**Background**

Shops that punch bolt holes in sheet and folded panels change their hole layouts several times a week. They need a self-contained C-frame hole-punching unit that stands in a press or press brake, several to a row, and can be moved without lining up punch and die again. The maker is a press-tool shop and expects to sell 1,000 units a year.

**Goals**

- Punch 6.35 mm round holes in mild steel up to 6.35 mm thick (shear strength 345 MPa).
- Hold the work flat during the cut and strip it from the punch.
- Reach holes 180 mm from the sheet's edge, and holes 15 mm from the inside of a down-turned flange 75 mm deep.
- Stand 35 mm apart in one row.
- Leave 10 mm above the die for feeding, or 12.5 mm for bowed sheet after a simple change.
- Change the punch without tools and the die with a hex key, with the unit still bolted down.
- Allow 4 mm of regrinding on punch and die.
- Accept keyed, shaped tooling later (6.35 mm round keys).

**Constraints**

- Neighbouring units fix the die face at 88.9 mm above the template and the shut height at 212.7 mm. The press can be set down to 208 mm.
- The ram is a hardened flat plate with no fixings. It gives 50 kN per unit at up to 60 strokes a minute, and opens to 260 mm in running and 320 mm for setting.
- The template is 20 mm thick. It has 9.525 mm holes on the punch axis and 38.1 mm behind it, with up to 0.1 mm pitch error, and a tapped 1/2-13 hole 60 to 180 mm behind.
- The bed leaves 300 mm behind the hole. Mass is at most 4.5 kg, for lifting by one person.
- It works indoors, among oil, scale and slugs, inside the press's guard.
- It is a mid-priced tool, bought by the dozen. Special tooling must pay back within a year's run. One fitter assembles it with hand tools and an arbor press.

# The design

**What one stroke asks for**

1. **Cut.** The sheared wall is π × 6.35 × 6.35 = 127 mm². At 345 MPa that takes 44 kN. Stripping usually takes 5 to 10% of the cut, so 2.2 to 4.4 kN.
2. **Punch length.** The tip should be level with the die face at the shut height. The punch is therefore 212.7 − 88.9 = 123.8 mm long.

**Keeping the forces out of the C**

3. **A loose ram.** A punch held in the ram would have to be lined up at every layout change. Here the ram only pushes on the punch's top, and the frame keeps punch and die in line. The cut runs through die, post and lower arm into the bed.
4. **A moving stripper.** A fixed stripper under the upper arm would load the C with up to 4.4 kN at 205 mm, or 900 N m. Instead a sliding guide carries the punch, stands on the work and strips it. The stripping spring sits between guide and punch head, so its force closes through punch and work, and none of it reaches the upper arm.
5. **Frame.** A profile cut from 25.4 mm plate with the same slots holds about 520 cm³, or 4.1 kg. With 0.7 kg of other pieces it passes 4.5 kg unless its sides are milled out too. A ductile iron sand casting gets its slots from cores and its sunk sides from the pattern. The throat is 205 mm deep at the middle of its vee-shaped back. The 19.05 mm bores leave side walls of 3.2 mm, and a recess behind the upper one leaves 1.6 mm, which is why the iron is ductile and not grey.

**A die that reaches under a flange**

6. **Separate post.** The die's foot bears on about 160 mm², which gives 275 MPa. That is close to the yield of common ductile iron. A post of 42CrMo4 takes it and spreads it over about 355 mm² of the holder, at 124 MPa. Post and lower arm end 11.9 mm in front of the axis. The die's set screw stands out to 13.1 mm.
7. **Die button.** O1 at 60 HRC, with a 7.45 mm hole. That is 0.55 mm a side, 8.7% of the thickest stock. Below a 6.7 mm land it opens to 8.5 mm.
8. **Slugs.** They drop through an 11 mm bore into a 14.3 mm chute that slopes 45° out of the front.

**Stripping inside a 35 mm pitch**

9. **Spring.** A 32 mm heavy die spring at 212 N/mm is squeezed 14.4 mm on the thickest stock at the working shut height and gives 3.06 kN, 7% of the cut. Half the rate would give 1.5 kN, below the range. The next size, 40 mm, would not fit the pitch.
10. **Feed gap.** A light lifter spring raises guide, punch and head. Its rate is 79,000 × 1.2⁴ / (8 × 22.8³ × 1.5) = 1.15 N/mm, so it gives 11 N at rest and 24 N fully down. The stripping spring starts at 27 N, so the feed gap closes first. A stepped washer stops the guide 11.1 mm above the die. Turned over, it stops it at 14.3 mm.
11. **Punch.** M2 at 62 HRC. The tip narrows by 0.04 mm a side to ease stripping, and its thinnest section carries 44,000 / 30.9 = 1,425 MPa. Euler's formula for a 26 mm column fixed at one end gives about 58 kN.
12. **Head.** A solid 25.4 mm head would need bar of five times the shank's area in high-speed steel. A reusable head on a two-piece wire ring leaves the punch a plain bar. The punch stands 2.8 mm above the head, so the ram never touches the head.
13. **Quick release.** A set screw would need a tool. A wire clip through the guide's collar catches a ramp on the punch, and the fitter pulls it out by its eye.

**Finding the template**

14. **Two different pins.** The front pin is round, 9.505 mm, and also draws the die post down. The rear pin is a diamond with 1.6 mm lands, which takes 0.14 mm of pitch error. A 14.3 mm slot takes the bolt, and a slot above it lets the key through.
15. **Later tooling.** Holes of 6.4 mm for keys are drilled in holder and post now and stay empty.

**Making 1,000 a year**

- Holder: sand cast flat, slots cored, stress relieved, milled. Both 19.05 mm bores are reamed in one clamping. It needs 2° of draft from the middle plane and 2.5 mm of stock on milled faces.
- Post, die, guide, punch and pins: turned, milled where needed, hardened, ground on the working faces. Post and guide get run-out grooves in their ground corners.
- Stop washer and punch head: turned, hardened, blackened.
- Lifter spring, ring halves and clip: coiled or bent from spring wire.
- Bought: die spring, lock washer, retainer screw, die set screw.

**Assembly**

1. Press in the rear pin, lands across the holder.
2. Seat the post, chute forward. Draw it down from below with lock washer and front pin.
3. Drop in the die and tighten its set screw.
4. Put the lifter spring on the guide, lay the stop washer in the guide's flat, and lower all three into the holder.
5. Drive the washer's screw and stand the stripping spring on the guide.
6. Lay the ring halves in the punch's groove with grease, and slide the head up over them from the tip.
7. Lay a 10 mm block on the die to keep the guide up. Lower the punch, press on it and push in the clip from behind.

**Check against the brief**

- 6.35 mm hole in 6.35 mm steel: strength met by the sums above for a sharp punch, at 1,425 of about 3,000 MPa and 44 of 58 kN in buckling. Cutting to be tested.
- Holding and stripping: to be tested. 3.06 kN lies inside the 2.2 to 4.4 kN range but not at its top, and it falls to 1.7 kN as the tip leaves the work. Back taper, die clearance and oil must supply the margin.
- Reach of 180 mm: met, 205 mm.
- 15 mm from a 75 mm flange: met, 13.1 mm, and clear down to the template, for inside bends of up to 5 mm radius. Such a flange blocks the chute, so slugs pile up until it is clear. How many fit has to be worked out; more need a second outlet.
- 35 mm pitch: met, 31.75 mm over the spring.
- Feed height: partly met, 11.1 mm, and 14.1 mm with the washer turned over, where the frame's nose is the limit. Turning it over takes a hex key, and punch, springs and guide have to be lifted out. That is no simple change: the stop must be made to reset with the guide in place.
- Punch change without tools: met with a die spring of nominal length, which puts 27 N on the clip. A 10 mm block on the die must keep the guide up meanwhile, or the clip sinks below the frame's top and cannot pass. With the longest spring the fitter must press the punch down against an estimated 190 N, to be tested. Punch and die spring, lifted out together, need 289 mm under the ram, against 320 mm.
- Die change with a hex key: met, but the die clears its pocket under the guide by only 0.8 mm.
- Regrinding 4 mm: met, 4.8 mm. The ram is set lower for the punch, and shims under the post, not in the model yet, bring the die back to height.
- Keyed tooling: provided for. To be tested with the first shaped set.
- Die face 88.9 mm and shut height 212.7 mm: met. At 208 mm on the thickest stock the spring is squeezed 30%, its rated limit, with 6.4 mm left before solid. Its life there has to be worked out.
- Ram force of 50 kN: met with a sharp punch. Cut plus the highest spring force is 48.1 kN. That leaves 1.9 kN for blunting, so a regrinding limit must be set.
- 60 strokes a minute: to be tested. The lifter has about 7 N to spare on 0.4 kg, or 3.5 N with the washer turned over, and needs under 0.05 s to raise the set.
- Running height of 260 mm: met, 231.8 mm, or 235 mm with the washer turned over.
- Template holes and bolt: met. The pins take 0.14 mm of pitch error against 0.1 mm, and the slot a bolt 55 to 186 mm behind.
- 300 mm behind the hole: met, 273 mm.
- Mass of 4.5 kg: met, 3.85 kg.
- Oil, scale and slugs: to be tested. Guide and punch slide with 0.03 mm of play and need wipers if scale jams them.
- Price and tooling payback: not costed, to be done before release.

Two other weak spots remain. The die spring's length tolerance leaves anything from 0.6 mm of end play to an estimated 190 N on the clip, so springs must be sorted or shimmed to length. And the die's clearance suits the thickest stock, so thin sheet needs a closer die for a clean edge, which is still to be drawn.

design.py (build123d, millimetres) builds the pieces and their assembly, and ends with product, the parts list, where each made piece names the folder of its shop programs. Its other words: bodies: what moves as one, the first standing still; joins: how the copies of a body hold; joints: a tree, each at 0 in the pose drawn; after: joints that move first; stops: copies that meet at the end of a range; springs: their two ends; order: each copy with the way it comes from, and how far; show: about six seconds of the product at work; stands: false if it is held, hung or bolted down; mounted: what a wall, door or bench holds; part_of: the larger machine; yearly: how many are made in a year; spec: the ratings, loads, sizes and flows of such a product.

FILE: design.py
"""C-frame punch unit: 1 in wide, 8 in throat, 1/4 in round punch and die."""
from math import cos, radians, sin, sqrt, tan

from build123d import *

IN = 25.4
UP, DOWN = (Align.CENTER, Align.CENTER, Align.MIN), (Align.CENTER, Align.CENTER, Align.MAX)
PLAY, SLIP, PRESS = 0.03, 0.02, 0.04  # off or on the shaft of a sliding, a seated and a pressed fit
EDGE, POINT = 0.5, 118  # chamfer of turned ends and of the bores' mouths; angle of a drill's point
RELIEF_W, RELIEF_H, ROOT_R = 2, 0.3, 0.5  # run-out for the grinding wheel; radius in hardened corners
SCREW_D, SCREW_PITCH, SCREW_CORE, SCREW_CLEAR = 1 / 4 * IN, IN / 20, 5.1, 6.7  # 1/4-20 UNC
SET_D, SET_PITCH, SET_CORE = 0.19 * IN, IN / 32, 4.0  # 10-32 UNF
KEY_SET_D, KEY_SET_CORE = 0.164 * IN, 3.4  # 8-32 UNC

# Holder: x from the punch axis, z from the base
WIDTH, HEIGHT, BACK_X, BACK_R = IN, 150, -273, 38
THROAT_X, THROAT_SIDE, THROAT_R, THROAT_LOW, THROAT_HIGH = -205, -212, 6, 42.5, 4.125 * IN  # its back is a vee
PAD_Z, PAD_END = 1.75 * IN, -197.5
TOE_X, SEAT_Z, STEP_X = 15 / 32 * IN, 1.375 * IN, -16.5
NOSE_X, NOSE_LOW, NOSE_TOP, NOSE_END, NOSE_R = 20.5, 103, 135, -51, 4
BROW_X, BROW_CHAMFER = -35, 7.5
STOCK, DRAFT, CAST_R, CORNER_R = 2.5, 2, 1.5, 3
RIM, PANEL_ARM, PANEL_BACK, PANEL_RAMP, PANEL_R = 7.5, 1.5, 3.5, 7, 4.5
PANEL_UPPER, PANEL_LOWER = (-30, -53), (-28, -42)  # x of the foot and the top of each panel's slanted end
SLOT_W, SLOT_L, SLOT_X = 9 / 16 * IN, 5.75 * IN, -1.875 * IN  # for a 1/2-13 hold-down bolt
BORE = 3 / 4 * IN  # guide, spigot and die button
SOCKET_DEPTH = 17.5
RECESS_X, RECESS_D, RECESS_DEPTH = -3 / 4 * IN, 7 / 8 * IN, 8
RECESS_TAP = 13
KEY_D, UPPER_KEY_Z, LOWER_KEY_Z, LOWER_SET_X = 6.4, 108.5, 39.7, -23.5  # seats of the keys for shaped tooling
KEY_END = -32

# Pilot pins, for 3/8 in holes in the template
PILOT_D, PILOT_PITCH, REAR_OUT = 3 / 8 * IN, 1.5 * IN, 1 / 2 * IN
REAR_L, REAR_PLAY = IN, 0.05
DIAMOND_W, DIAMOND_LAND = 8, 1.6
PILOT_OUT, PILOT_L, STEM_L, NECK_D, NECK_L = 5, 14, 21, 4.75, 2.5
PILOT_HEX, PILOT_HEX_DEPTH, PILOT_DRILL, PILOT_DRILL_DEPTH = 5 / 32 * IN, 4, 4, 5
WASHER_D, WASHER_BORE, WASHER_T, WASHER_SLIT = 9.2, 6.5, 2, 0.6  # ASME B18.21.1 high collar, squeezed flat
PILOT_SEAT = PILOT_L - PILOT_OUT + WASHER_T

# Die adapter and die button
POST_D, POST_H, DIE_Z, DIE_L = 1.25 * IN, 57 / 32 * IN, 3.5 * IN, 3 / 4 * IN
POCKET_Z = DIE_Z - DIE_L - SEAT_Z
SPIGOT_L, SPIGOT_TAP, SPIGOT_DRILL = 16, 14, 18  # long enough for 3/16 in of shims under the shoulder
KEYWAY_W, KEYWAY_X, KEYWAY_Z = 5 / 32 * IN, -WIDTH / 2, LOWER_KEY_Z + KEY_D / 2 - SEAT_Z  # for the lower key's tang
CHUTE_D, CHUTE_Z, CHUTE_ANGLE = 9 / 16 * IN, 13, 45
CHUTE_DEPTH, SLUG_D, SLUG_Z = 19, 11, 22
SET_Z, SET_ANGLE, SET_L, SET_HEX = 39.5, 45, 5 / 16 * IN, 3 / 32 * IN
TIP_D, DIE_CLEARANCE = 1 / 4 * IN, 1.1  # the die's hole is this much wider than the tip: for 1/4 in mild steel
DIE_LAND, DIE_RELIEF = 7, 8.5  # the land outlasts 3/16 in of regrinding
DIE_FLAT, DIE_FLAT_L, DIE_FLAT_R = 8.7, 5.2, 0.015 * IN

# Guide and its retainer
FEED_GAP, GUIDE_L = 7 / 16 * IN, 33 / 16 * IN
COLLAR_D, COLLAR_H, COVE_R, COVE_DEPTH = IN, 1 / 4 * IN, 4, 0.9
GUIDE_CHAMFER, GUIDE_FLAT = 1.2, 7.5
BOSS_H = 3  # centres the stripping spring
RETAINER_D, RETAINER_T, RETAINER_SINK = 21.9, 1 / 4 * IN, 8
RETAINER_LIP, RETAINER_HUB = 1 / 8 * IN, 18
SCREW_HEAD, SCREW_RIM, SCREW_HEX, SINK_ANGLE = 12.2, 0.6, 5 / 32 * IN, 82  # ASME B18.3 flat head
SCREW_L, HEX_DEPTH = 3 / 4 * IN, 2.8

PIN_D, PIN_BEND, PIN_TAIL = 2.5, 4.5, 4
PIN_HOLE, PIN_Y = 2.6, 5.2
PIN_CATCH, PIN_RISE, PIN_FLARE = 20, 10, 30  # degrees: bow to each side of its crown, arm to the eye, lead-in
BOW_R = COLLAR_D / 2 - COVE_DEPTH + PIN_D / 2

# Punch and head
SHANK_D, PUNCH_L = 7 / 16 * IN, 4.875 * IN
OPEN_HEIGHT = 9.125 * IN
LEAST_SHUT, SHEET_T = 8.1875 * IN, 1 / 4 * IN  # lowest ram, thickest work
DRY_STROKE = OPEN_HEIGHT - LEAST_SHUT - FEED_GAP  # of the punch in the guide, with no work
STROKE, TRAVEL = DRY_STROKE + SHEET_T, DRY_STROKE + FEED_GAP  # with the thickest work; with all that the feed gap admits
TIP_L, BACK_TAPER, BLEND_L, BLEND_R = 19, 0.04, 7, 12  # the taper, a side, eases stripping
PUNCH_FLAT, FLAT_R = 3.6, 0.03 * IN
HEAD_D, HEAD_T, HEAD_L, SLEEVE_D, PROUD = IN, 1 / 4 * IN, IN, 5 / 8 * IN, 2.8
RING_POCKET = 13.9  # too narrow for the ring's halves to leave their groove
RING_PLAY = 0.22  # across the ring, as groove and pocket are hardened and not ground
HEAD_BORE, RING_WIRE, RING_DOWN, RING_ARC = 11.2, 2, 5.5, 170
RING_R, RING_SEAT = (RING_POCKET - RING_PLAY - RING_WIRE) / 2, RING_DOWN - PROUD + RING_WIRE / 2

# Springs
SPRING_D, COIL_R, COIL_TIP = 1.25 * IN, 1, 1
COIL_W, COIL_T, COILS = 7.6, 5, 6.25
LIFTER_D, LIFTER_WIRE, LIFTER_COILS = 24, 1.2, 1.5
SPRING_FREE, SPRING_RATE, LIFTER_FREE = 64, 212, 17 / 16 * IN

# Newtons: a 1/4 in hole in 1/4 in mild steel, and the ram's share for one unit
CUT_FORCE, RAM_FORCE = 44000, 50000

# Heights over the base, at rest
GUIDE_Z, TIP_Z, HEAD_Z = DIE_Z + FEED_GAP, OPEN_HEIGHT - PUNCH_L, OPEN_HEIGHT - PROUD
COLLAR_Z, RECESS_Z = GUIDE_Z + GUIDE_L, NOSE_TOP - RECESS_DEPTH
PIN_Z, SPRING_Z = COLLAR_Z + COLLAR_H / 2, COLLAR_Z + COLLAR_H
LIFTER_L, SPRING_L = COLLAR_Z - NOSE_TOP, HEAD_Z - HEAD_T - SPRING_Z
GUIDE_STOP = RECESS_Z - GUIDE_Z  # foot of the guide's flat, over its face
FLAT_FOOT = PIN_Z - TIP_Z + PIN_Y - PUNCH_FLAT - PIN_D / sqrt(2)  # where the punch's flat turns into its 45 degree ramp, over the tip
FLAT_TOP = PIN_Z - TIP_Z + PIN_D / 2 + TRAVEL


def cone(d, angle=POINT):
    """Length of a point of that diameter and included angle."""
    return d / 2 / tan(radians(angle / 2))


SCREW_Z = RECESS_Z + RETAINER_T + cone(SCREW_HEAD - RETAINER_SINK, SINK_ANGLE) + SCREW_RIM
CHUTE = Plane((TOE_X, 0, CHUTE_Z), z_dir=(cos(radians(CHUTE_ANGLE)), 0, -sin(radians(CHUTE_ANGLE))))
SET_AXIS = Plane((0, 0, SET_Z), z_dir=(cos(radians(SET_ANGLE)), sin(radians(SET_ANGLE)), 0))
PIN_ARM = (PIN_Y + PIN_BEND * (1 + 2 * cos(radians(PIN_RISE))) - (BOW_R + PIN_BEND) * cos(radians(PIN_CATCH))) / sin(radians(PIN_RISE))
PIN_EYE = (BOW_R + PIN_BEND) * sin(radians(PIN_CATCH)) + 2 * PIN_BEND * sin(radians(PIN_RISE)) + PIN_ARM * cos(radians(PIN_RISE))
DIAMOND = [(DIAMOND_W / 2, 0), (DIAMOND_LAND / 2, sqrt((PILOT_D - REAR_PLAY) ** 2 - DIAMOND_LAND ** 2) / 2)]  # ends of one flat


def drilled(d, depth):
    """A blind hole with its drill point, from z = 0 downward."""
    with BuildPart(mode=Mode.PRIVATE) as hole:
        with BuildSketch(Plane.XZ):
            Polygon((0, 0), (0, -depth - cone(d)), (d / 2, -depth), (d / 2, 0), align=None)
        revolve(axis=Axis.Z)
    return hole.part


def lead_in(d):
    """The chamfer at the mouth of a bore, from z = 0 downward."""
    with BuildPart(mode=Mode.PRIVATE) as mouth:
        Cone(d / 2 - EDGE, d / 2 + EDGE, 2 * EDGE, align=DOWN)
    return mouth.part


def rounded_outline(corners):
    """A face through corners (x, y, radius)."""
    with BuildSketch(mode=Mode.PRIVATE) as outline:
        Polygon(*[c[:2] for c in corners], align=None)
        for x, y, radius in corners:
            fillet(outline.vertices().sort_by_distance((x, y, 0))[0], radius)
    return outline.sketch


def sunk_panel():
    """The sunk panel of one side: shallow along the slots, deeper in the back."""
    top, back, inner = HEIGHT - RIM, BACK_X + RIM, THROAT_SIDE - RIM
    outline = rounded_outline([
        (PANEL_LOWER[0], RIM, PANEL_R), (PANEL_LOWER[1], THROAT_LOW - RIM, PANEL_R),
        (inner, THROAT_LOW - RIM, THROAT_R + RIM), (inner, THROAT_HIGH + RIM, THROAT_R + RIM),
        (PANEL_UPPER[0], THROAT_HIGH + RIM, PANEL_R), (PANEL_UPPER[1], top, PANEL_R),
        (back, top, BACK_R - RIM), (back, RIM, BACK_R - RIM)])
    with BuildPart(mode=Mode.PRIVATE) as panel:
        with BuildSketch(Plane.XZ.offset(WIDTH / 2)):
            add(outline)
        extrude(amount=-PANEL_BACK, taper=45)
        with BuildSketch():
            Polygon((0, 0), (inner - PANEL_RAMP, 0), (inner - PANEL_RAMP, PANEL_BACK - WIDTH / 2),
                    (inner, PANEL_ARM - WIDTH / 2), (0, PANEL_ARM - WIDTH / 2), align=None)
        extrude(amount=HEIGHT, dir=(0, 0, 1), mode=Mode.SUBTRACT)
    return panel.part


def casting_outline(throat):
    toe, step, pad, nose, brow = TOE_X + STOCK, STEP_X + STOCK, PAD_Z + STOCK, NOSE_TOP + STOCK, BROW_X - BROW_CHAMFER
    return rounded_outline([
        (toe, -STOCK, CORNER_R), (toe, SEAT_Z + STOCK, CORNER_R), (step, SEAT_Z + STOCK, CORNER_R), (step, pad, CORNER_R),
        (PAD_END + pad - THROAT_LOW, pad, CORNER_R), (PAD_END, THROAT_LOW, CORNER_R),
        (throat, THROAT_LOW, THROAT_R), (throat, THROAT_HIGH, THROAT_R),
        (NOSE_END, THROAT_HIGH, CORNER_R), (NOSE_END + 2 * STOCK, NOSE_LOW, CORNER_R),
        (NOSE_X, NOSE_LOW, CORNER_R), (NOSE_X, nose, CORNER_R),
        (brow + HEIGHT - nose, nose, CORNER_R), (brow, HEIGHT, CORNER_R),
        (BACK_X, HEIGHT, BACK_R), (BACK_X, -STOCK, BACK_R)])


def make_casting():
    """The holder as its pattern forms it: drafted from the middle plane, with stock on the faces to be milled."""
    panel = sunk_panel()
    with BuildPart() as casting:
        with BuildSketch(Plane.XZ):
            add(casting_outline(THROAT_X))
        with BuildSketch(Plane.XZ.offset(WIDTH / 2)):
            add(casting_outline(THROAT_SIDE))
            offset(amount=-WIDTH / 2 * tan(radians(DRAFT)))
        loft(ruled=True)
        fillet(casting.faces().sort_by(Axis.Y)[0].edges(), CAST_R)
        with BuildSketch(Plane.XY.offset(DIE_Z)):  # the nose's upright edge is rounder than the others
            with Locations((NOSE_X - NOSE_R, NOSE_R - WIDTH / 2)):
                Rectangle(2 * NOSE_R, 2 * NOSE_R, align=(Align.MIN, Align.MAX))
                Circle(NOSE_R, mode=Mode.SUBTRACT)
        extrude(amount=HEIGHT, mode=Mode.SUBTRACT)
        add(panel, mode=Mode.SUBTRACT)
        mirror(about=Plane.XZ)
    return casting.part


def bolt_slot(z0, z1):
    with BuildPart(mode=Mode.PRIVATE) as slot:
        with BuildSketch(Plane.XY.offset(z0)):
            with Locations((SLOT_X - SLOT_L / 2, 0)):
                SlotOverall(SLOT_L, SLOT_W)
        extrude(amount=z1 - z0)
    return slot.part


def make_holder():
    casting, front = make_casting(), NOSE_X + STOCK
    with BuildPart() as holder:
        add(casting)
        add(bolt_slot(-STOCK, HEIGHT), mode=Mode.SUBTRACT)
        split(bisect_by=Plane.XY)  # the base
        with BuildSketch(Plane.XZ):  # toe, die seat, bolt pad and top of the nose
            Polygon((TOE_X, 0), (front, 0), (front, PAD_Z + 2 * STOCK), (PAD_END, PAD_Z + 2 * STOCK), (PAD_END, PAD_Z),
                    (STEP_X, PAD_Z), (STEP_X, SEAT_Z), (TOE_X, SEAT_Z), align=None)
            with Locations((BROW_X, NOSE_TOP)):
                Rectangle(front - BROW_X, HEIGHT - NOSE_TOP, align=Align.MIN)
        extrude(amount=WIDTH, both=True, mode=Mode.SUBTRACT)
        with Locations((0, 0, SEAT_Z - SOCKET_DEPTH)):  # guide bore and adapter socket, in line
            Cylinder(BORE / 2, HEIGHT, align=UP, mode=Mode.SUBTRACT)
        with Locations((0, 0, NOSE_TOP)):
            add(lead_in(BORE), mode=Mode.SUBTRACT)
        with Locations((RECESS_X, 0, RECESS_Z)):
            Cylinder(RECESS_D / 2, RECESS_DEPTH, align=UP, mode=Mode.SUBTRACT)
            Cylinder(SCREW_D / 2, RECESS_TAP, align=DOWN, mode=Mode.SUBTRACT)
            Cylinder(SCREW_CORE / 2, RECESS_Z - DIE_Z, align=DOWN, mode=Mode.SUBTRACT)
        Cylinder(PILOT_D / 2, PILOT_SEAT, align=UP, mode=Mode.SUBTRACT)
        Cylinder(SCREW_CLEAR / 2, SEAT_Z, align=UP, mode=Mode.SUBTRACT)
        with Locations((-PILOT_PITCH, 0, 0)):
            Cylinder(PILOT_D / 2, REAR_L - REAR_OUT, align=UP, mode=Mode.SUBTRACT)
        with Locations(Plane.YZ.offset(front)):
            with Locations((0, UPPER_KEY_Z), (0, LOWER_KEY_Z)):
                add(drilled(KEY_D, front - KEY_END), mode=Mode.SUBTRACT)
        with BuildSketch(Plane.XZ):  # set-screw holes of the keys
            with Locations((RECESS_X, UPPER_KEY_Z), (LOWER_SET_X, LOWER_KEY_Z)):
                Circle(KEY_SET_D / 2)
        extrude(amount=-WIDTH, mode=Mode.SUBTRACT)
    return holder.part


def make_die_adapter():
    """Origin on the shoulder that stands on the holder."""
    with BuildPart() as adapter:
        with BuildSketch():
            Circle(POST_D / 2)
            with Locations((TOE_X, 0)):
                Rectangle(POST_D, WIDTH, align=(Align.MAX, Align.CENTER), mode=Mode.INTERSECT)
        extrude(amount=POST_H)
        Cylinder((BORE - SLIP) / 2, SPIGOT_L, align=DOWN)
        chamfer(adapter.edges().sort_by(Axis.Z)[0], EDGE)
        with BuildSketch():
            Circle(BORE / 2)
            Circle(BORE / 2 - RELIEF_H, mode=Mode.SUBTRACT)
        extrude(amount=-RELIEF_W, mode=Mode.SUBTRACT)
        with Locations((0, 0, POCKET_Z)):
            Cylinder(BORE / 2, DIE_L, align=UP, mode=Mode.SUBTRACT)
            Cylinder(BORE / 2 + RELIEF_H, RELIEF_W, align=UP, mode=Mode.SUBTRACT)
            add(drilled(SLUG_D, POCKET_Z - SLUG_Z), mode=Mode.SUBTRACT)
        with Locations((0, 0, POST_H)):
            add(lead_in(BORE), mode=Mode.SUBTRACT)
        with Locations(CHUTE):
            Cylinder(CHUTE_D / 2, 2 * CHUTE_DEPTH, mode=Mode.SUBTRACT)
        with Locations(Location((0, 0, -SPIGOT_L), (180, 0, 0))):
            add(drilled(SCREW_CORE, SPIGOT_DRILL), mode=Mode.SUBTRACT)
            Cylinder(SCREW_D / 2, SPIGOT_TAP, align=DOWN, mode=Mode.SUBTRACT)
        with Locations(SET_AXIS):
            Cylinder(SET_D / 2, POST_D, align=UP, mode=Mode.SUBTRACT)
        with Locations(Plane((0, 0, SET_Z), z_dir=(-1, 0, 0))):  # seat of the key for shaped dies
            Cylinder(KEY_D / 2, POST_D, align=UP, mode=Mode.SUBTRACT)
        with BuildSketch(Plane.YZ.offset(KEYWAY_X)):
            SlotCenterToCenter(2 * KEYWAY_Z, KEYWAY_W, rotation=90)
        extrude(amount=-POST_D, mode=Mode.SUBTRACT)
    return adapter.part


def make_die_button():
    with BuildPart() as die:
        Cylinder((BORE - SLIP) / 2, DIE_L, align=UP)
        chamfer(die.edges().sort_by(Axis.Z)[0], EDGE)
        Hole((TIP_D + DIE_CLEARANCE) / 2)
        with Locations(Rot(X=180)):
            add(drilled(DIE_RELIEF, DIE_L - DIE_LAND), mode=Mode.SUBTRACT)
        with BuildSketch(Plane.XZ):  # notch for the set screw, whose point stands over the lower shoulder
            with Locations((DIE_FLAT, SET_Z - POCKET_Z)):
                RectangleRounded(BORE, DIE_FLAT_L, DIE_FLAT_R, align=(Align.MIN, Align.CENTER))
        extrude(amount=BORE, both=True, mode=Mode.SUBTRACT)
    return die.part


def make_pilot_pin():
    """Origin on the shoulder under the lock washer."""
    with BuildPart() as pin:
        Cylinder((PILOT_D - SLIP) / 2, PILOT_L, align=DOWN)
        Cylinder(SCREW_D / 2, STEM_L, align=UP)
        with BuildSketch(Plane.XZ):  # thread relief
            with Locations((NECK_D / 2, 0)):
                RectangleRounded(PILOT_D, NECK_L, ROOT_R, align=Align.MIN)
        revolve(axis=Axis.Z, mode=Mode.SUBTRACT)
        chamfer(pin.edges().sort_by(Axis.Z)[0], EDGE)
        chamfer(pin.edges().sort_by(Axis.Z)[-1], (SCREW_D - NECK_D) / 2)
        with Locations(Location((0, 0, -PILOT_L), (180, 0, 0))):
            add(drilled(PILOT_DRILL, PILOT_DRILL_DEPTH), mode=Mode.SUBTRACT)
        with BuildSketch(Plane.XY.offset(-PILOT_L)):
            RegularPolygon(PILOT_HEX / 2, 6, major_radius=False)
        extrude(amount=PILOT_HEX_DEPTH, mode=Mode.SUBTRACT)
    return pin.part


def make_guide():
    """Origin on the stripping face."""
    with BuildPart() as guide:
        with BuildSketch(Plane.XZ) as section:
            Rectangle((BORE - PLAY) / 2, GUIDE_L, align=Align.MIN)
            chamfer(section.vertices().group_by(Axis.Y)[0].sort_by(Axis.X)[-1], GUIDE_CHAMFER)
            with Locations((0, GUIDE_L)):
                Rectangle(COLLAR_D / 2, COLLAR_H, align=Align.MIN)
                Rectangle(SLEEVE_D / 2, COLLAR_H + BOSS_H, align=Align.MIN)
            fillet(section.vertices().sort_by_distance((SLEEVE_D / 2, GUIDE_L + COLLAR_H, 0))[0], ROOT_R)
            with Locations((BORE / 2 - RELIEF_H, GUIDE_L)):
                RectangleRounded(BORE, RELIEF_W, ROOT_R, align=(Align.MIN, Align.MAX), mode=Mode.SUBTRACT)
            with Locations((COLLAR_D / 2 - COVE_DEPTH + COVE_R, GUIDE_L + COLLAR_H / 2)):
                Circle(COVE_R, mode=Mode.SUBTRACT)
        revolve(axis=Axis.Z)
        Hole(SHANK_D / 2)
        with Locations((0, 0, GUIDE_L + COLLAR_H + BOSS_H)):
            add(lead_in(SHANK_D), mode=Mode.SUBTRACT)
        with Locations((-GUIDE_FLAT, 0, GUIDE_STOP)):  # flat for the retainer's lip
            Box(BORE, BORE, GUIDE_L - GUIDE_STOP, align=(Align.MAX, Align.CENTER, Align.MIN), mode=Mode.SUBTRACT)
        with Locations(Location((0, PIN_Y, PIN_Z - GUIDE_Z), (0, 90, 0))):
            Hole(PIN_HOLE / 2)
    return guide.part


def make_guide_retainer():
    """Round, so that it clears the guide at any angle. Turned over, hub down, it gives a feed gap of 9/16 in."""
    with BuildPart() as retainer:
        Cylinder(RETAINER_D / 2, RETAINER_LIP, align=UP)
        Cylinder(RETAINER_HUB / 2, RETAINER_T, align=UP)
        fillet(retainer.edges(Select.LAST).filter_by(GeomType.CIRCLE).sort_by_distance((0, 0, RETAINER_LIP))[0], ROOT_R)
        with Locations((0, 0, RETAINER_T), Rot(X=180)):
            CounterSinkHole(SCREW_CLEAR / 2, RETAINER_SINK / 2, counter_sink_angle=SINK_ANGLE)
    return retainer.part


def make_punch():
    """Origin on the cutting face."""
    shank, tip, neck = (SHANK_D - PLAY) / 2, TIP_D / 2, (TIP_D / 2 - BACK_TAPER, TIP_L)
    with BuildPart() as punch:
        with BuildSketch(Plane.XZ):
            with BuildLine():
                Polyline(neck, (tip, 0), (0, 0), (0, PUNCH_L), (shank - EDGE, PUNCH_L), (shank, PUNCH_L - EDGE), (shank, TIP_L + BLEND_L))
                RadiusArc(neck, (shank, TIP_L + BLEND_L), BLEND_R)
            make_face()
            with Locations((RING_R, PUNCH_L - RING_DOWN)):
                Circle(RING_WIRE / 2, mode=Mode.SUBTRACT)
        revolve(axis=Axis.Z)
        with BuildSketch(Plane.YZ) as flat:  # for the retainer pin, which bears on the middle of the ramp
            Polygon((PUNCH_FLAT, FLAT_FOOT), (PUNCH_FLAT + shank, FLAT_FOOT - shank), (PUNCH_FLAT + shank, FLAT_TOP),
                    (PUNCH_FLAT, FLAT_TOP), align=None)
            fillet(flat.vertices().group_by(Axis.X)[0], FLAT_R)
        extrude(amount=SHANK_D, both=True, mode=Mode.SUBTRACT)
    return punch.part


def make_punch_head():
    """Origin on the top face. The pocket's corner is rounded to the ring's wire, which beds in it."""
    with BuildPart() as head:
        Cylinder(HEAD_D / 2, HEAD_T, align=DOWN)
        Cylinder(SLEEVE_D / 2, HEAD_L, align=DOWN)
        chamfer([head.edges().sort_by(Axis.Z)[i] for i in (0, -1)], EDGE)
        Cylinder(RING_POCKET / 2, RING_SEAT, align=DOWN, mode=Mode.SUBTRACT)
        fillet(head.edges(Select.LAST).sort_by(Axis.Z)[0], RING_WIRE / 2)
        Hole(HEAD_BORE / 2)
    return head.part


def make_stripping_spring():
    """Flat wire, both ends closed and ground, at its fitted length."""
    radius, closed = (SPRING_D - COIL_W) / 2, COIL_T + 0.1
    z, angle = COIL_TIP - COIL_T / 2, 0
    active = SPRING_L - 2 * (z + closed)
    with BuildPart() as spring:
        for pitch, rise in ((closed, closed), (active / COILS, active), (closed, closed)):
            with BuildLine() as path:
                Helix(pitch, rise, radius, center=(0, 0, z))
            with BuildSketch(Plane.XZ.rotated((0, 0, angle))):
                with Locations((radius, z)):
                    RectangleRounded(COIL_W, COIL_T, COIL_R)
            sweep(path=path.line.rotate(Axis.Z, angle), is_frenet=True)
            z, angle = z + rise, angle + 360 * rise / pitch
        Box(2 * SPRING_D, 2 * SPRING_D, SPRING_L, align=UP, mode=Mode.INTERSECT)
    return spring.part


def make_lifter_spring():
    with BuildPart() as spring:
        Cylinder(LIFTER_D / 2, LIFTER_L, align=UP)
        Hole(LIFTER_D / 2 - LIFTER_WIRE)
    return spring.part


def make_lock_washer():
    with BuildPart() as washer:
        with BuildSketch():
            Circle(WASHER_D / 2)
            Circle(WASHER_BORE / 2, mode=Mode.SUBTRACT)
            Rectangle(WASHER_SLIT, WASHER_D, align=(Align.CENTER, Align.MIN), mode=Mode.SUBTRACT)
        extrude(amount=WASHER_T)
    return washer.part


def make_retainer_pin():
    """Origin on the guide's axis. The leg passes through the collar, and the bow snaps into its cove."""
    with BuildPart() as pin:
        with BuildLine() as path:
            leg = Line((COLLAR_D / 2, PIN_Y), (-PIN_EYE, PIN_Y))
            eye = JernArc(leg @ 1, leg % 1, PIN_BEND, -180 - PIN_RISE)
            arm = PolarLine(eye @ 1, PIN_ARM, -PIN_RISE)
            waist = JernArc(arm @ 1, arm % 1, PIN_BEND, PIN_RISE + PIN_CATCH)
            bow = JernArc(waist @ 1, waist % 1, BOW_R, -2 * PIN_CATCH)
            flare = JernArc(bow @ 1, bow % 1, PIN_BEND, PIN_CATCH + PIN_FLARE)
            PolarLine(flare @ 1, PIN_TAIL, PIN_FLARE)
        with BuildSketch(leg ^ 0):
            Circle(PIN_D / 2)
        sweep(path=path.line)
        chamfer(pin.faces().filter_by(GeomType.PLANE).edges(), EDGE)
    return pin.part


def make_retainer_ring():
    """One of its two halves."""
    with BuildPart() as ring:
        with BuildSketch(Plane.XZ):
            with Locations((RING_R, 0)):
                Circle(RING_WIRE / 2)
        revolve(axis=Axis.Z, revolution_arc=RING_ARC)
    return ring.part


def make_rear_pilot_pin():
    """Origin on the holder's base: the upper half is pressed in, the diamond's lands stand square to the pitch."""
    point, land = map(Vector, DIAMOND)
    with BuildPart() as pin:
        Cylinder((PILOT_D + PRESS) / 2, REAR_L - REAR_OUT, align=UP)
        Cylinder((PILOT_D - REAR_PLAY) / 2, REAR_OUT, align=DOWN)
        chamfer([pin.edges().sort_by(Axis.Z)[i] for i in (0, -1)], 2 * EDGE)
        with BuildSketch():
            Polygon(point, (PILOT_D, 0), (PILOT_D, land.Y), land, align=None)
            mirror(about=Plane.XZ)
            mirror(about=Plane.YZ)
        extrude(amount=-REAR_OUT, mode=Mode.SUBTRACT)
    return pin.part


def make_retainer_screw():
    """Origin on top of the head."""
    with BuildPart() as screw:
        with BuildSketch(Plane.XZ):
            Polygon((0, 0), (0, -SCREW_L), (SCREW_D / 2, -SCREW_L), (SCREW_D / 2, -SCREW_RIM - cone(SCREW_HEAD - SCREW_D, SINK_ANGLE)),
                    (SCREW_HEAD / 2, -SCREW_RIM), (SCREW_HEAD / 2, 0), align=None)
        revolve(axis=Axis.Z)
        with BuildSketch():
            RegularPolygon(SCREW_HEX / 2, 6, major_radius=False)
        extrude(amount=-HEX_DEPTH, mode=Mode.SUBTRACT)
    return screw.part


def make_die_set_screw():
    """Origin on the tip."""
    with BuildPart() as screw:
        Cylinder(SET_D / 2, SET_L, align=UP)
        chamfer(screw.edges().filter_by(GeomType.CIRCLE), EDGE)
        with BuildSketch(Plane.XY.offset(SET_L)):
            RegularPolygon(SET_HEX / 2, 6, major_radius=False)
        extrude(amount=-HEX_DEPTH, mode=Mode.SUBTRACT)
    return screw.part


def at(z, x=0, y=0):
    """A point at z over the base; the rear pin's end is on the floor."""
    return (x, y, REAR_OUT + z)


def thread(d, pitch, start, end, male):
    return {"male": male, "d": d, "pitch": pitch, "from": list(start), "to": list(end)}


if __name__ == "__main__":
    assembly = Compound(children=[
        Location(at(0)) * make_holder(),  # Holder-1
        Location(at(0, -PILOT_PITCH)) * make_rear_pilot_pin(),  # Rear pilot pin-1
        Location(at(SEAT_Z)) * make_die_adapter(),  # Die adapter-1
        Location(at(PILOT_SEAT - WASHER_T)) * make_lock_washer(),  # Lock washer-1
        Location(at(PILOT_SEAT - WASHER_T)) * make_pilot_pin(),  # Pilot pin-1
        Location(at(DIE_Z - DIE_L), (0, 0, SET_ANGLE)) * make_die_button(),  # Die button-1
        Location(at(SEAT_Z)) * SET_AXIS.offset(DIE_FLAT).location * make_die_set_screw(),  # Die set screw-1
        Location(at(NOSE_TOP)) * make_lifter_spring(),  # Lifter spring-1
        Location(at(GUIDE_Z)) * make_guide(),  # Guide-1
        Location(at(RECESS_Z, RECESS_X)) * make_guide_retainer(),  # Guide retainer-1
        Location(at(SCREW_Z, RECESS_X)) * make_retainer_screw(),  # Retainer screw-1
        Location(at(PIN_Z)) * make_retainer_pin(),  # Retainer pin-1
        Location(at(SPRING_Z)) * make_stripping_spring(),  # Stripping spring-1
        Location(at(TIP_Z)) * make_punch(),  # Punch-1
        Location(at(HEAD_Z)) * make_punch_head(),  # Punch head-1
        *[Location(at(OPEN_HEIGHT - RING_DOWN), (0, 0, turn)) * make_retainer_ring() for turn in (0, 180)],  # Retainer ring
    ])

product = {
    "name": "C-frame punch unit",
    "yearly": 1000,
    "pieces": {
        "Holder": {"folder": "holder", "material": "ductile iron", "finish": "#4f6d46 paint"},
        "Die adapter": {"folder": "die_adapter", "material": "alloy steel 42CrMo4", "finish": "steel"},
        "Die button": {"folder": "die_button", "material": "tool steel O1", "finish": "steel"},
        "Pilot pin": {"folder": "pilot_pin", "material": "alloy steel 42CrMo4", "finish": "steel",
                      "threads": [thread(SCREW_D, SCREW_PITCH, (0, 0, NECK_L), (0, 0, STEM_L), True)]},
        "Rear pilot pin": {"folder": "rear_pilot_pin", "material": "alloy steel 42CrMo4", "finish": "steel"},
        "Guide": {"folder": "guide", "material": "case-hardening steel 16MnCr5", "finish": "steel"},
        "Guide retainer": {"folder": "guide_retainer", "material": "case-hardening steel 16MnCr5", "finish": "blackened steel"},
        "Punch": {"folder": "punch", "material": "high-speed steel M2", "finish": "steel"},
        "Punch head": {"folder": "punch_head", "material": "alloy steel 42CrMo4", "finish": "blackened steel"},
        "Lifter spring": {"folder": "lifter_spring", "material": "spring steel", "finish": "steel"},
        "Retainer ring": {"folder": "retainer_ring", "material": "spring steel", "finish": "steel"},
        "Retainer pin": {"folder": "retainer_pin", "material": "spring steel", "finish": "blackened steel"},
        # on the thickest work it is squeezed 22.5% at the working shut height (3.06 kN), and its rated 30% at the least;
        "Stripping spring": {"bought": f"die spring ISO 10243 heavy 32 x 16, flat wire, free length {SPRING_FREE}, {SPRING_RATE} N/mm",
                             "material": "spring steel", "finish": "#3f7d3a paint"},
        "Lock washer": {"bought": "high-collar spring lock washer 1/4 in", "material": "spring steel", "finish": "blackened steel"},
        "Retainer screw": {"bought": "flat head socket screw 1/4-20 x 3/4 in with locking patch", "material": "alloy steel 42CrMo4",
                           "finish": "blackened steel",
                           "threads": [thread(SCREW_D, SCREW_PITCH, (0, 0, -5), (0, 0, -SCREW_L), True)]},
        "Die set screw": {"bought": "cup point socket set screw 10-32 x 5/16 in with locking patch", "material": "alloy steel 42CrMo4",
                          "finish": "blackened steel", "threads": [thread(SET_D, SET_PITCH, (0, 0, 0), (0, 0, SET_L), True)]},
    },
    "bodies": {"frame": ["Holder-1"], "guide": ["Guide-1", "Retainer pin-1"],
               "punch": ["Punch-1", "Punch head-1", "Retainer ring-1", "Retainer ring-2"]},
    "joins": [["Rear pilot pin-1", "Holder-1", "press"], ["Retainer pin-1", "Guide-1", "snap"]],
    "joints": [
        # with the retainer turned over the guide starts 1/8 in higher and travels 9/16 in
        {"name": "clamp", "type": "slide", "on": "frame", "moves": "guide", "at": at(NOSE_TOP), "axis": [0, 0, -1], "range": [0, FEED_GAP]},
        # nothing locks the punch: the guide goes first because the lifter spring is the weaker
        {"name": "pierce", "type": "slide", "on": "guide", "moves": "punch", "at": at(COLLAR_Z), "axis": [0, 0, -1],
         "range": [0, TRAVEL], "after": {"clamp": FEED_GAP}},
    ],
    "stops": [
        {"joint": "clamp", "at": 0, "between": ["Guide-1", "Guide retainer-1"]},
        {"joint": "clamp", "at": FEED_GAP, "between": ["Guide-1", "Die button-1"]},  # in use the work lies between
        {"joint": "pierce", "at": 0, "between": ["Punch-1", "Retainer pin-1"]},
        # in use the press's shut height ends the stroke 3/16 in or more short of the pin
        {"joint": "pierce", "at": TRAVEL, "between": ["Punch-1", "Retainer pin-1"]},
    ],
    "springs": [
        {"copy": "Lifter spring-1", "from": ["frame", at(NOSE_TOP)], "to": ["guide", at(COLLAR_Z)]},
        {"copy": "Stripping spring-1", "from": ["guide", at(SPRING_Z)], "to": ["punch", at(SPRING_Z + SPRING_L)]},
    ],
    "order": [
        {"put": ["Holder-1"]},
        {"put": ["Rear pilot pin-1"], "from": [0, 0, -1], "travel": 20},  # lands across the holder
        {"put": ["Die adapter-1"], "path": [[0, 0, SPIGOT_L + 2], [50, 0, 0]]},
        {"put": ["Lock washer-1"], "from": [0, 0, -1], "travel": 20},
        {"put": ["Pilot pin-1"], "from": [0, 0, -1], "travel": 35},
        {"put": ["Die button-1"], "path": [[0, 0, 12], [40, 0, 0]]},
        {"put": ["Die set screw-1"], "from": list(SET_AXIS.z_dir), "travel": 15},
        {"group": "guide set", "steps": [
            {"put": ["Guide-1"]},
            {"put": ["Lifter spring-1"], "from": [0, 0, -1], "travel": 60},
            {"put": ["Guide retainer-1"], "from": [-1, 0, 0], "travel": 20}]},  # lies in the guide's flat and goes down with it
        {"put": ["@guide set"], "from": [0, 0, 1], "travel": 60},
        {"put": ["Retainer screw-1"], "from": [0, 0, 1], "travel": 50},
        {"put": ["Stripping spring-1"], "from": [0, 0, 1], "travel": 20},
        {"group": "punch set", "steps": [
            {"put": ["Punch-1"]},
            {"put": ["Retainer ring-1"], "from": [0, 1, 0], "travel": 15},
            {"put": ["Retainer ring-2"], "from": [0, -1, 0], "travel": 15},
            {"put": ["Punch head-1"], "from": [0, 0, -1], "travel": 130}]},
        {"put": ["@punch set"], "from": [0, 0, 1], "travel": 130},
        {"put": ["Retainer pin-1"], "from": [-1, 0, 0], "travel": 30},
    ],
    "show": [
        {"move": {"clamp": FEED_GAP}, "seconds": 1.2},
        {"move": {"pierce": DRY_STROKE}, "seconds": 1.8},
        {"move": {"pierce": 0}, "seconds": 1.8},
        {"move": {"clamp": 0}, "seconds": 1.2},
    ],
    "stands": False,
    "mounted": ["Holder-1"],
    "part_of": "press",  # a tool bolted to the bed of a press, inside that press's guard
    "spec": {
        "size": [NOSE_X - BACK_X, SPRING_D, REAR_OUT + OPEN_HEIGHT],
        "grams": 3850,
        "mates": [["Pilot pin-1", "pilot pin 3/8 in"], ["Rear pilot pin-1", "pilot pin 3/8 in"], ["Holder-1", "bolt slot 9/16 in"]],
        "work": [{"drive": "pierce", "by": "fluid", "out": "pierce", "travel": STROKE, "newtons": CUT_FORCE, "rated": RAM_FORCE}],
        "loads": [{"on": "Die button-1", "newtons": CUT_FORCE, "way": [0, 0, -1], "at": at(DIE_Z)}],
    },
}
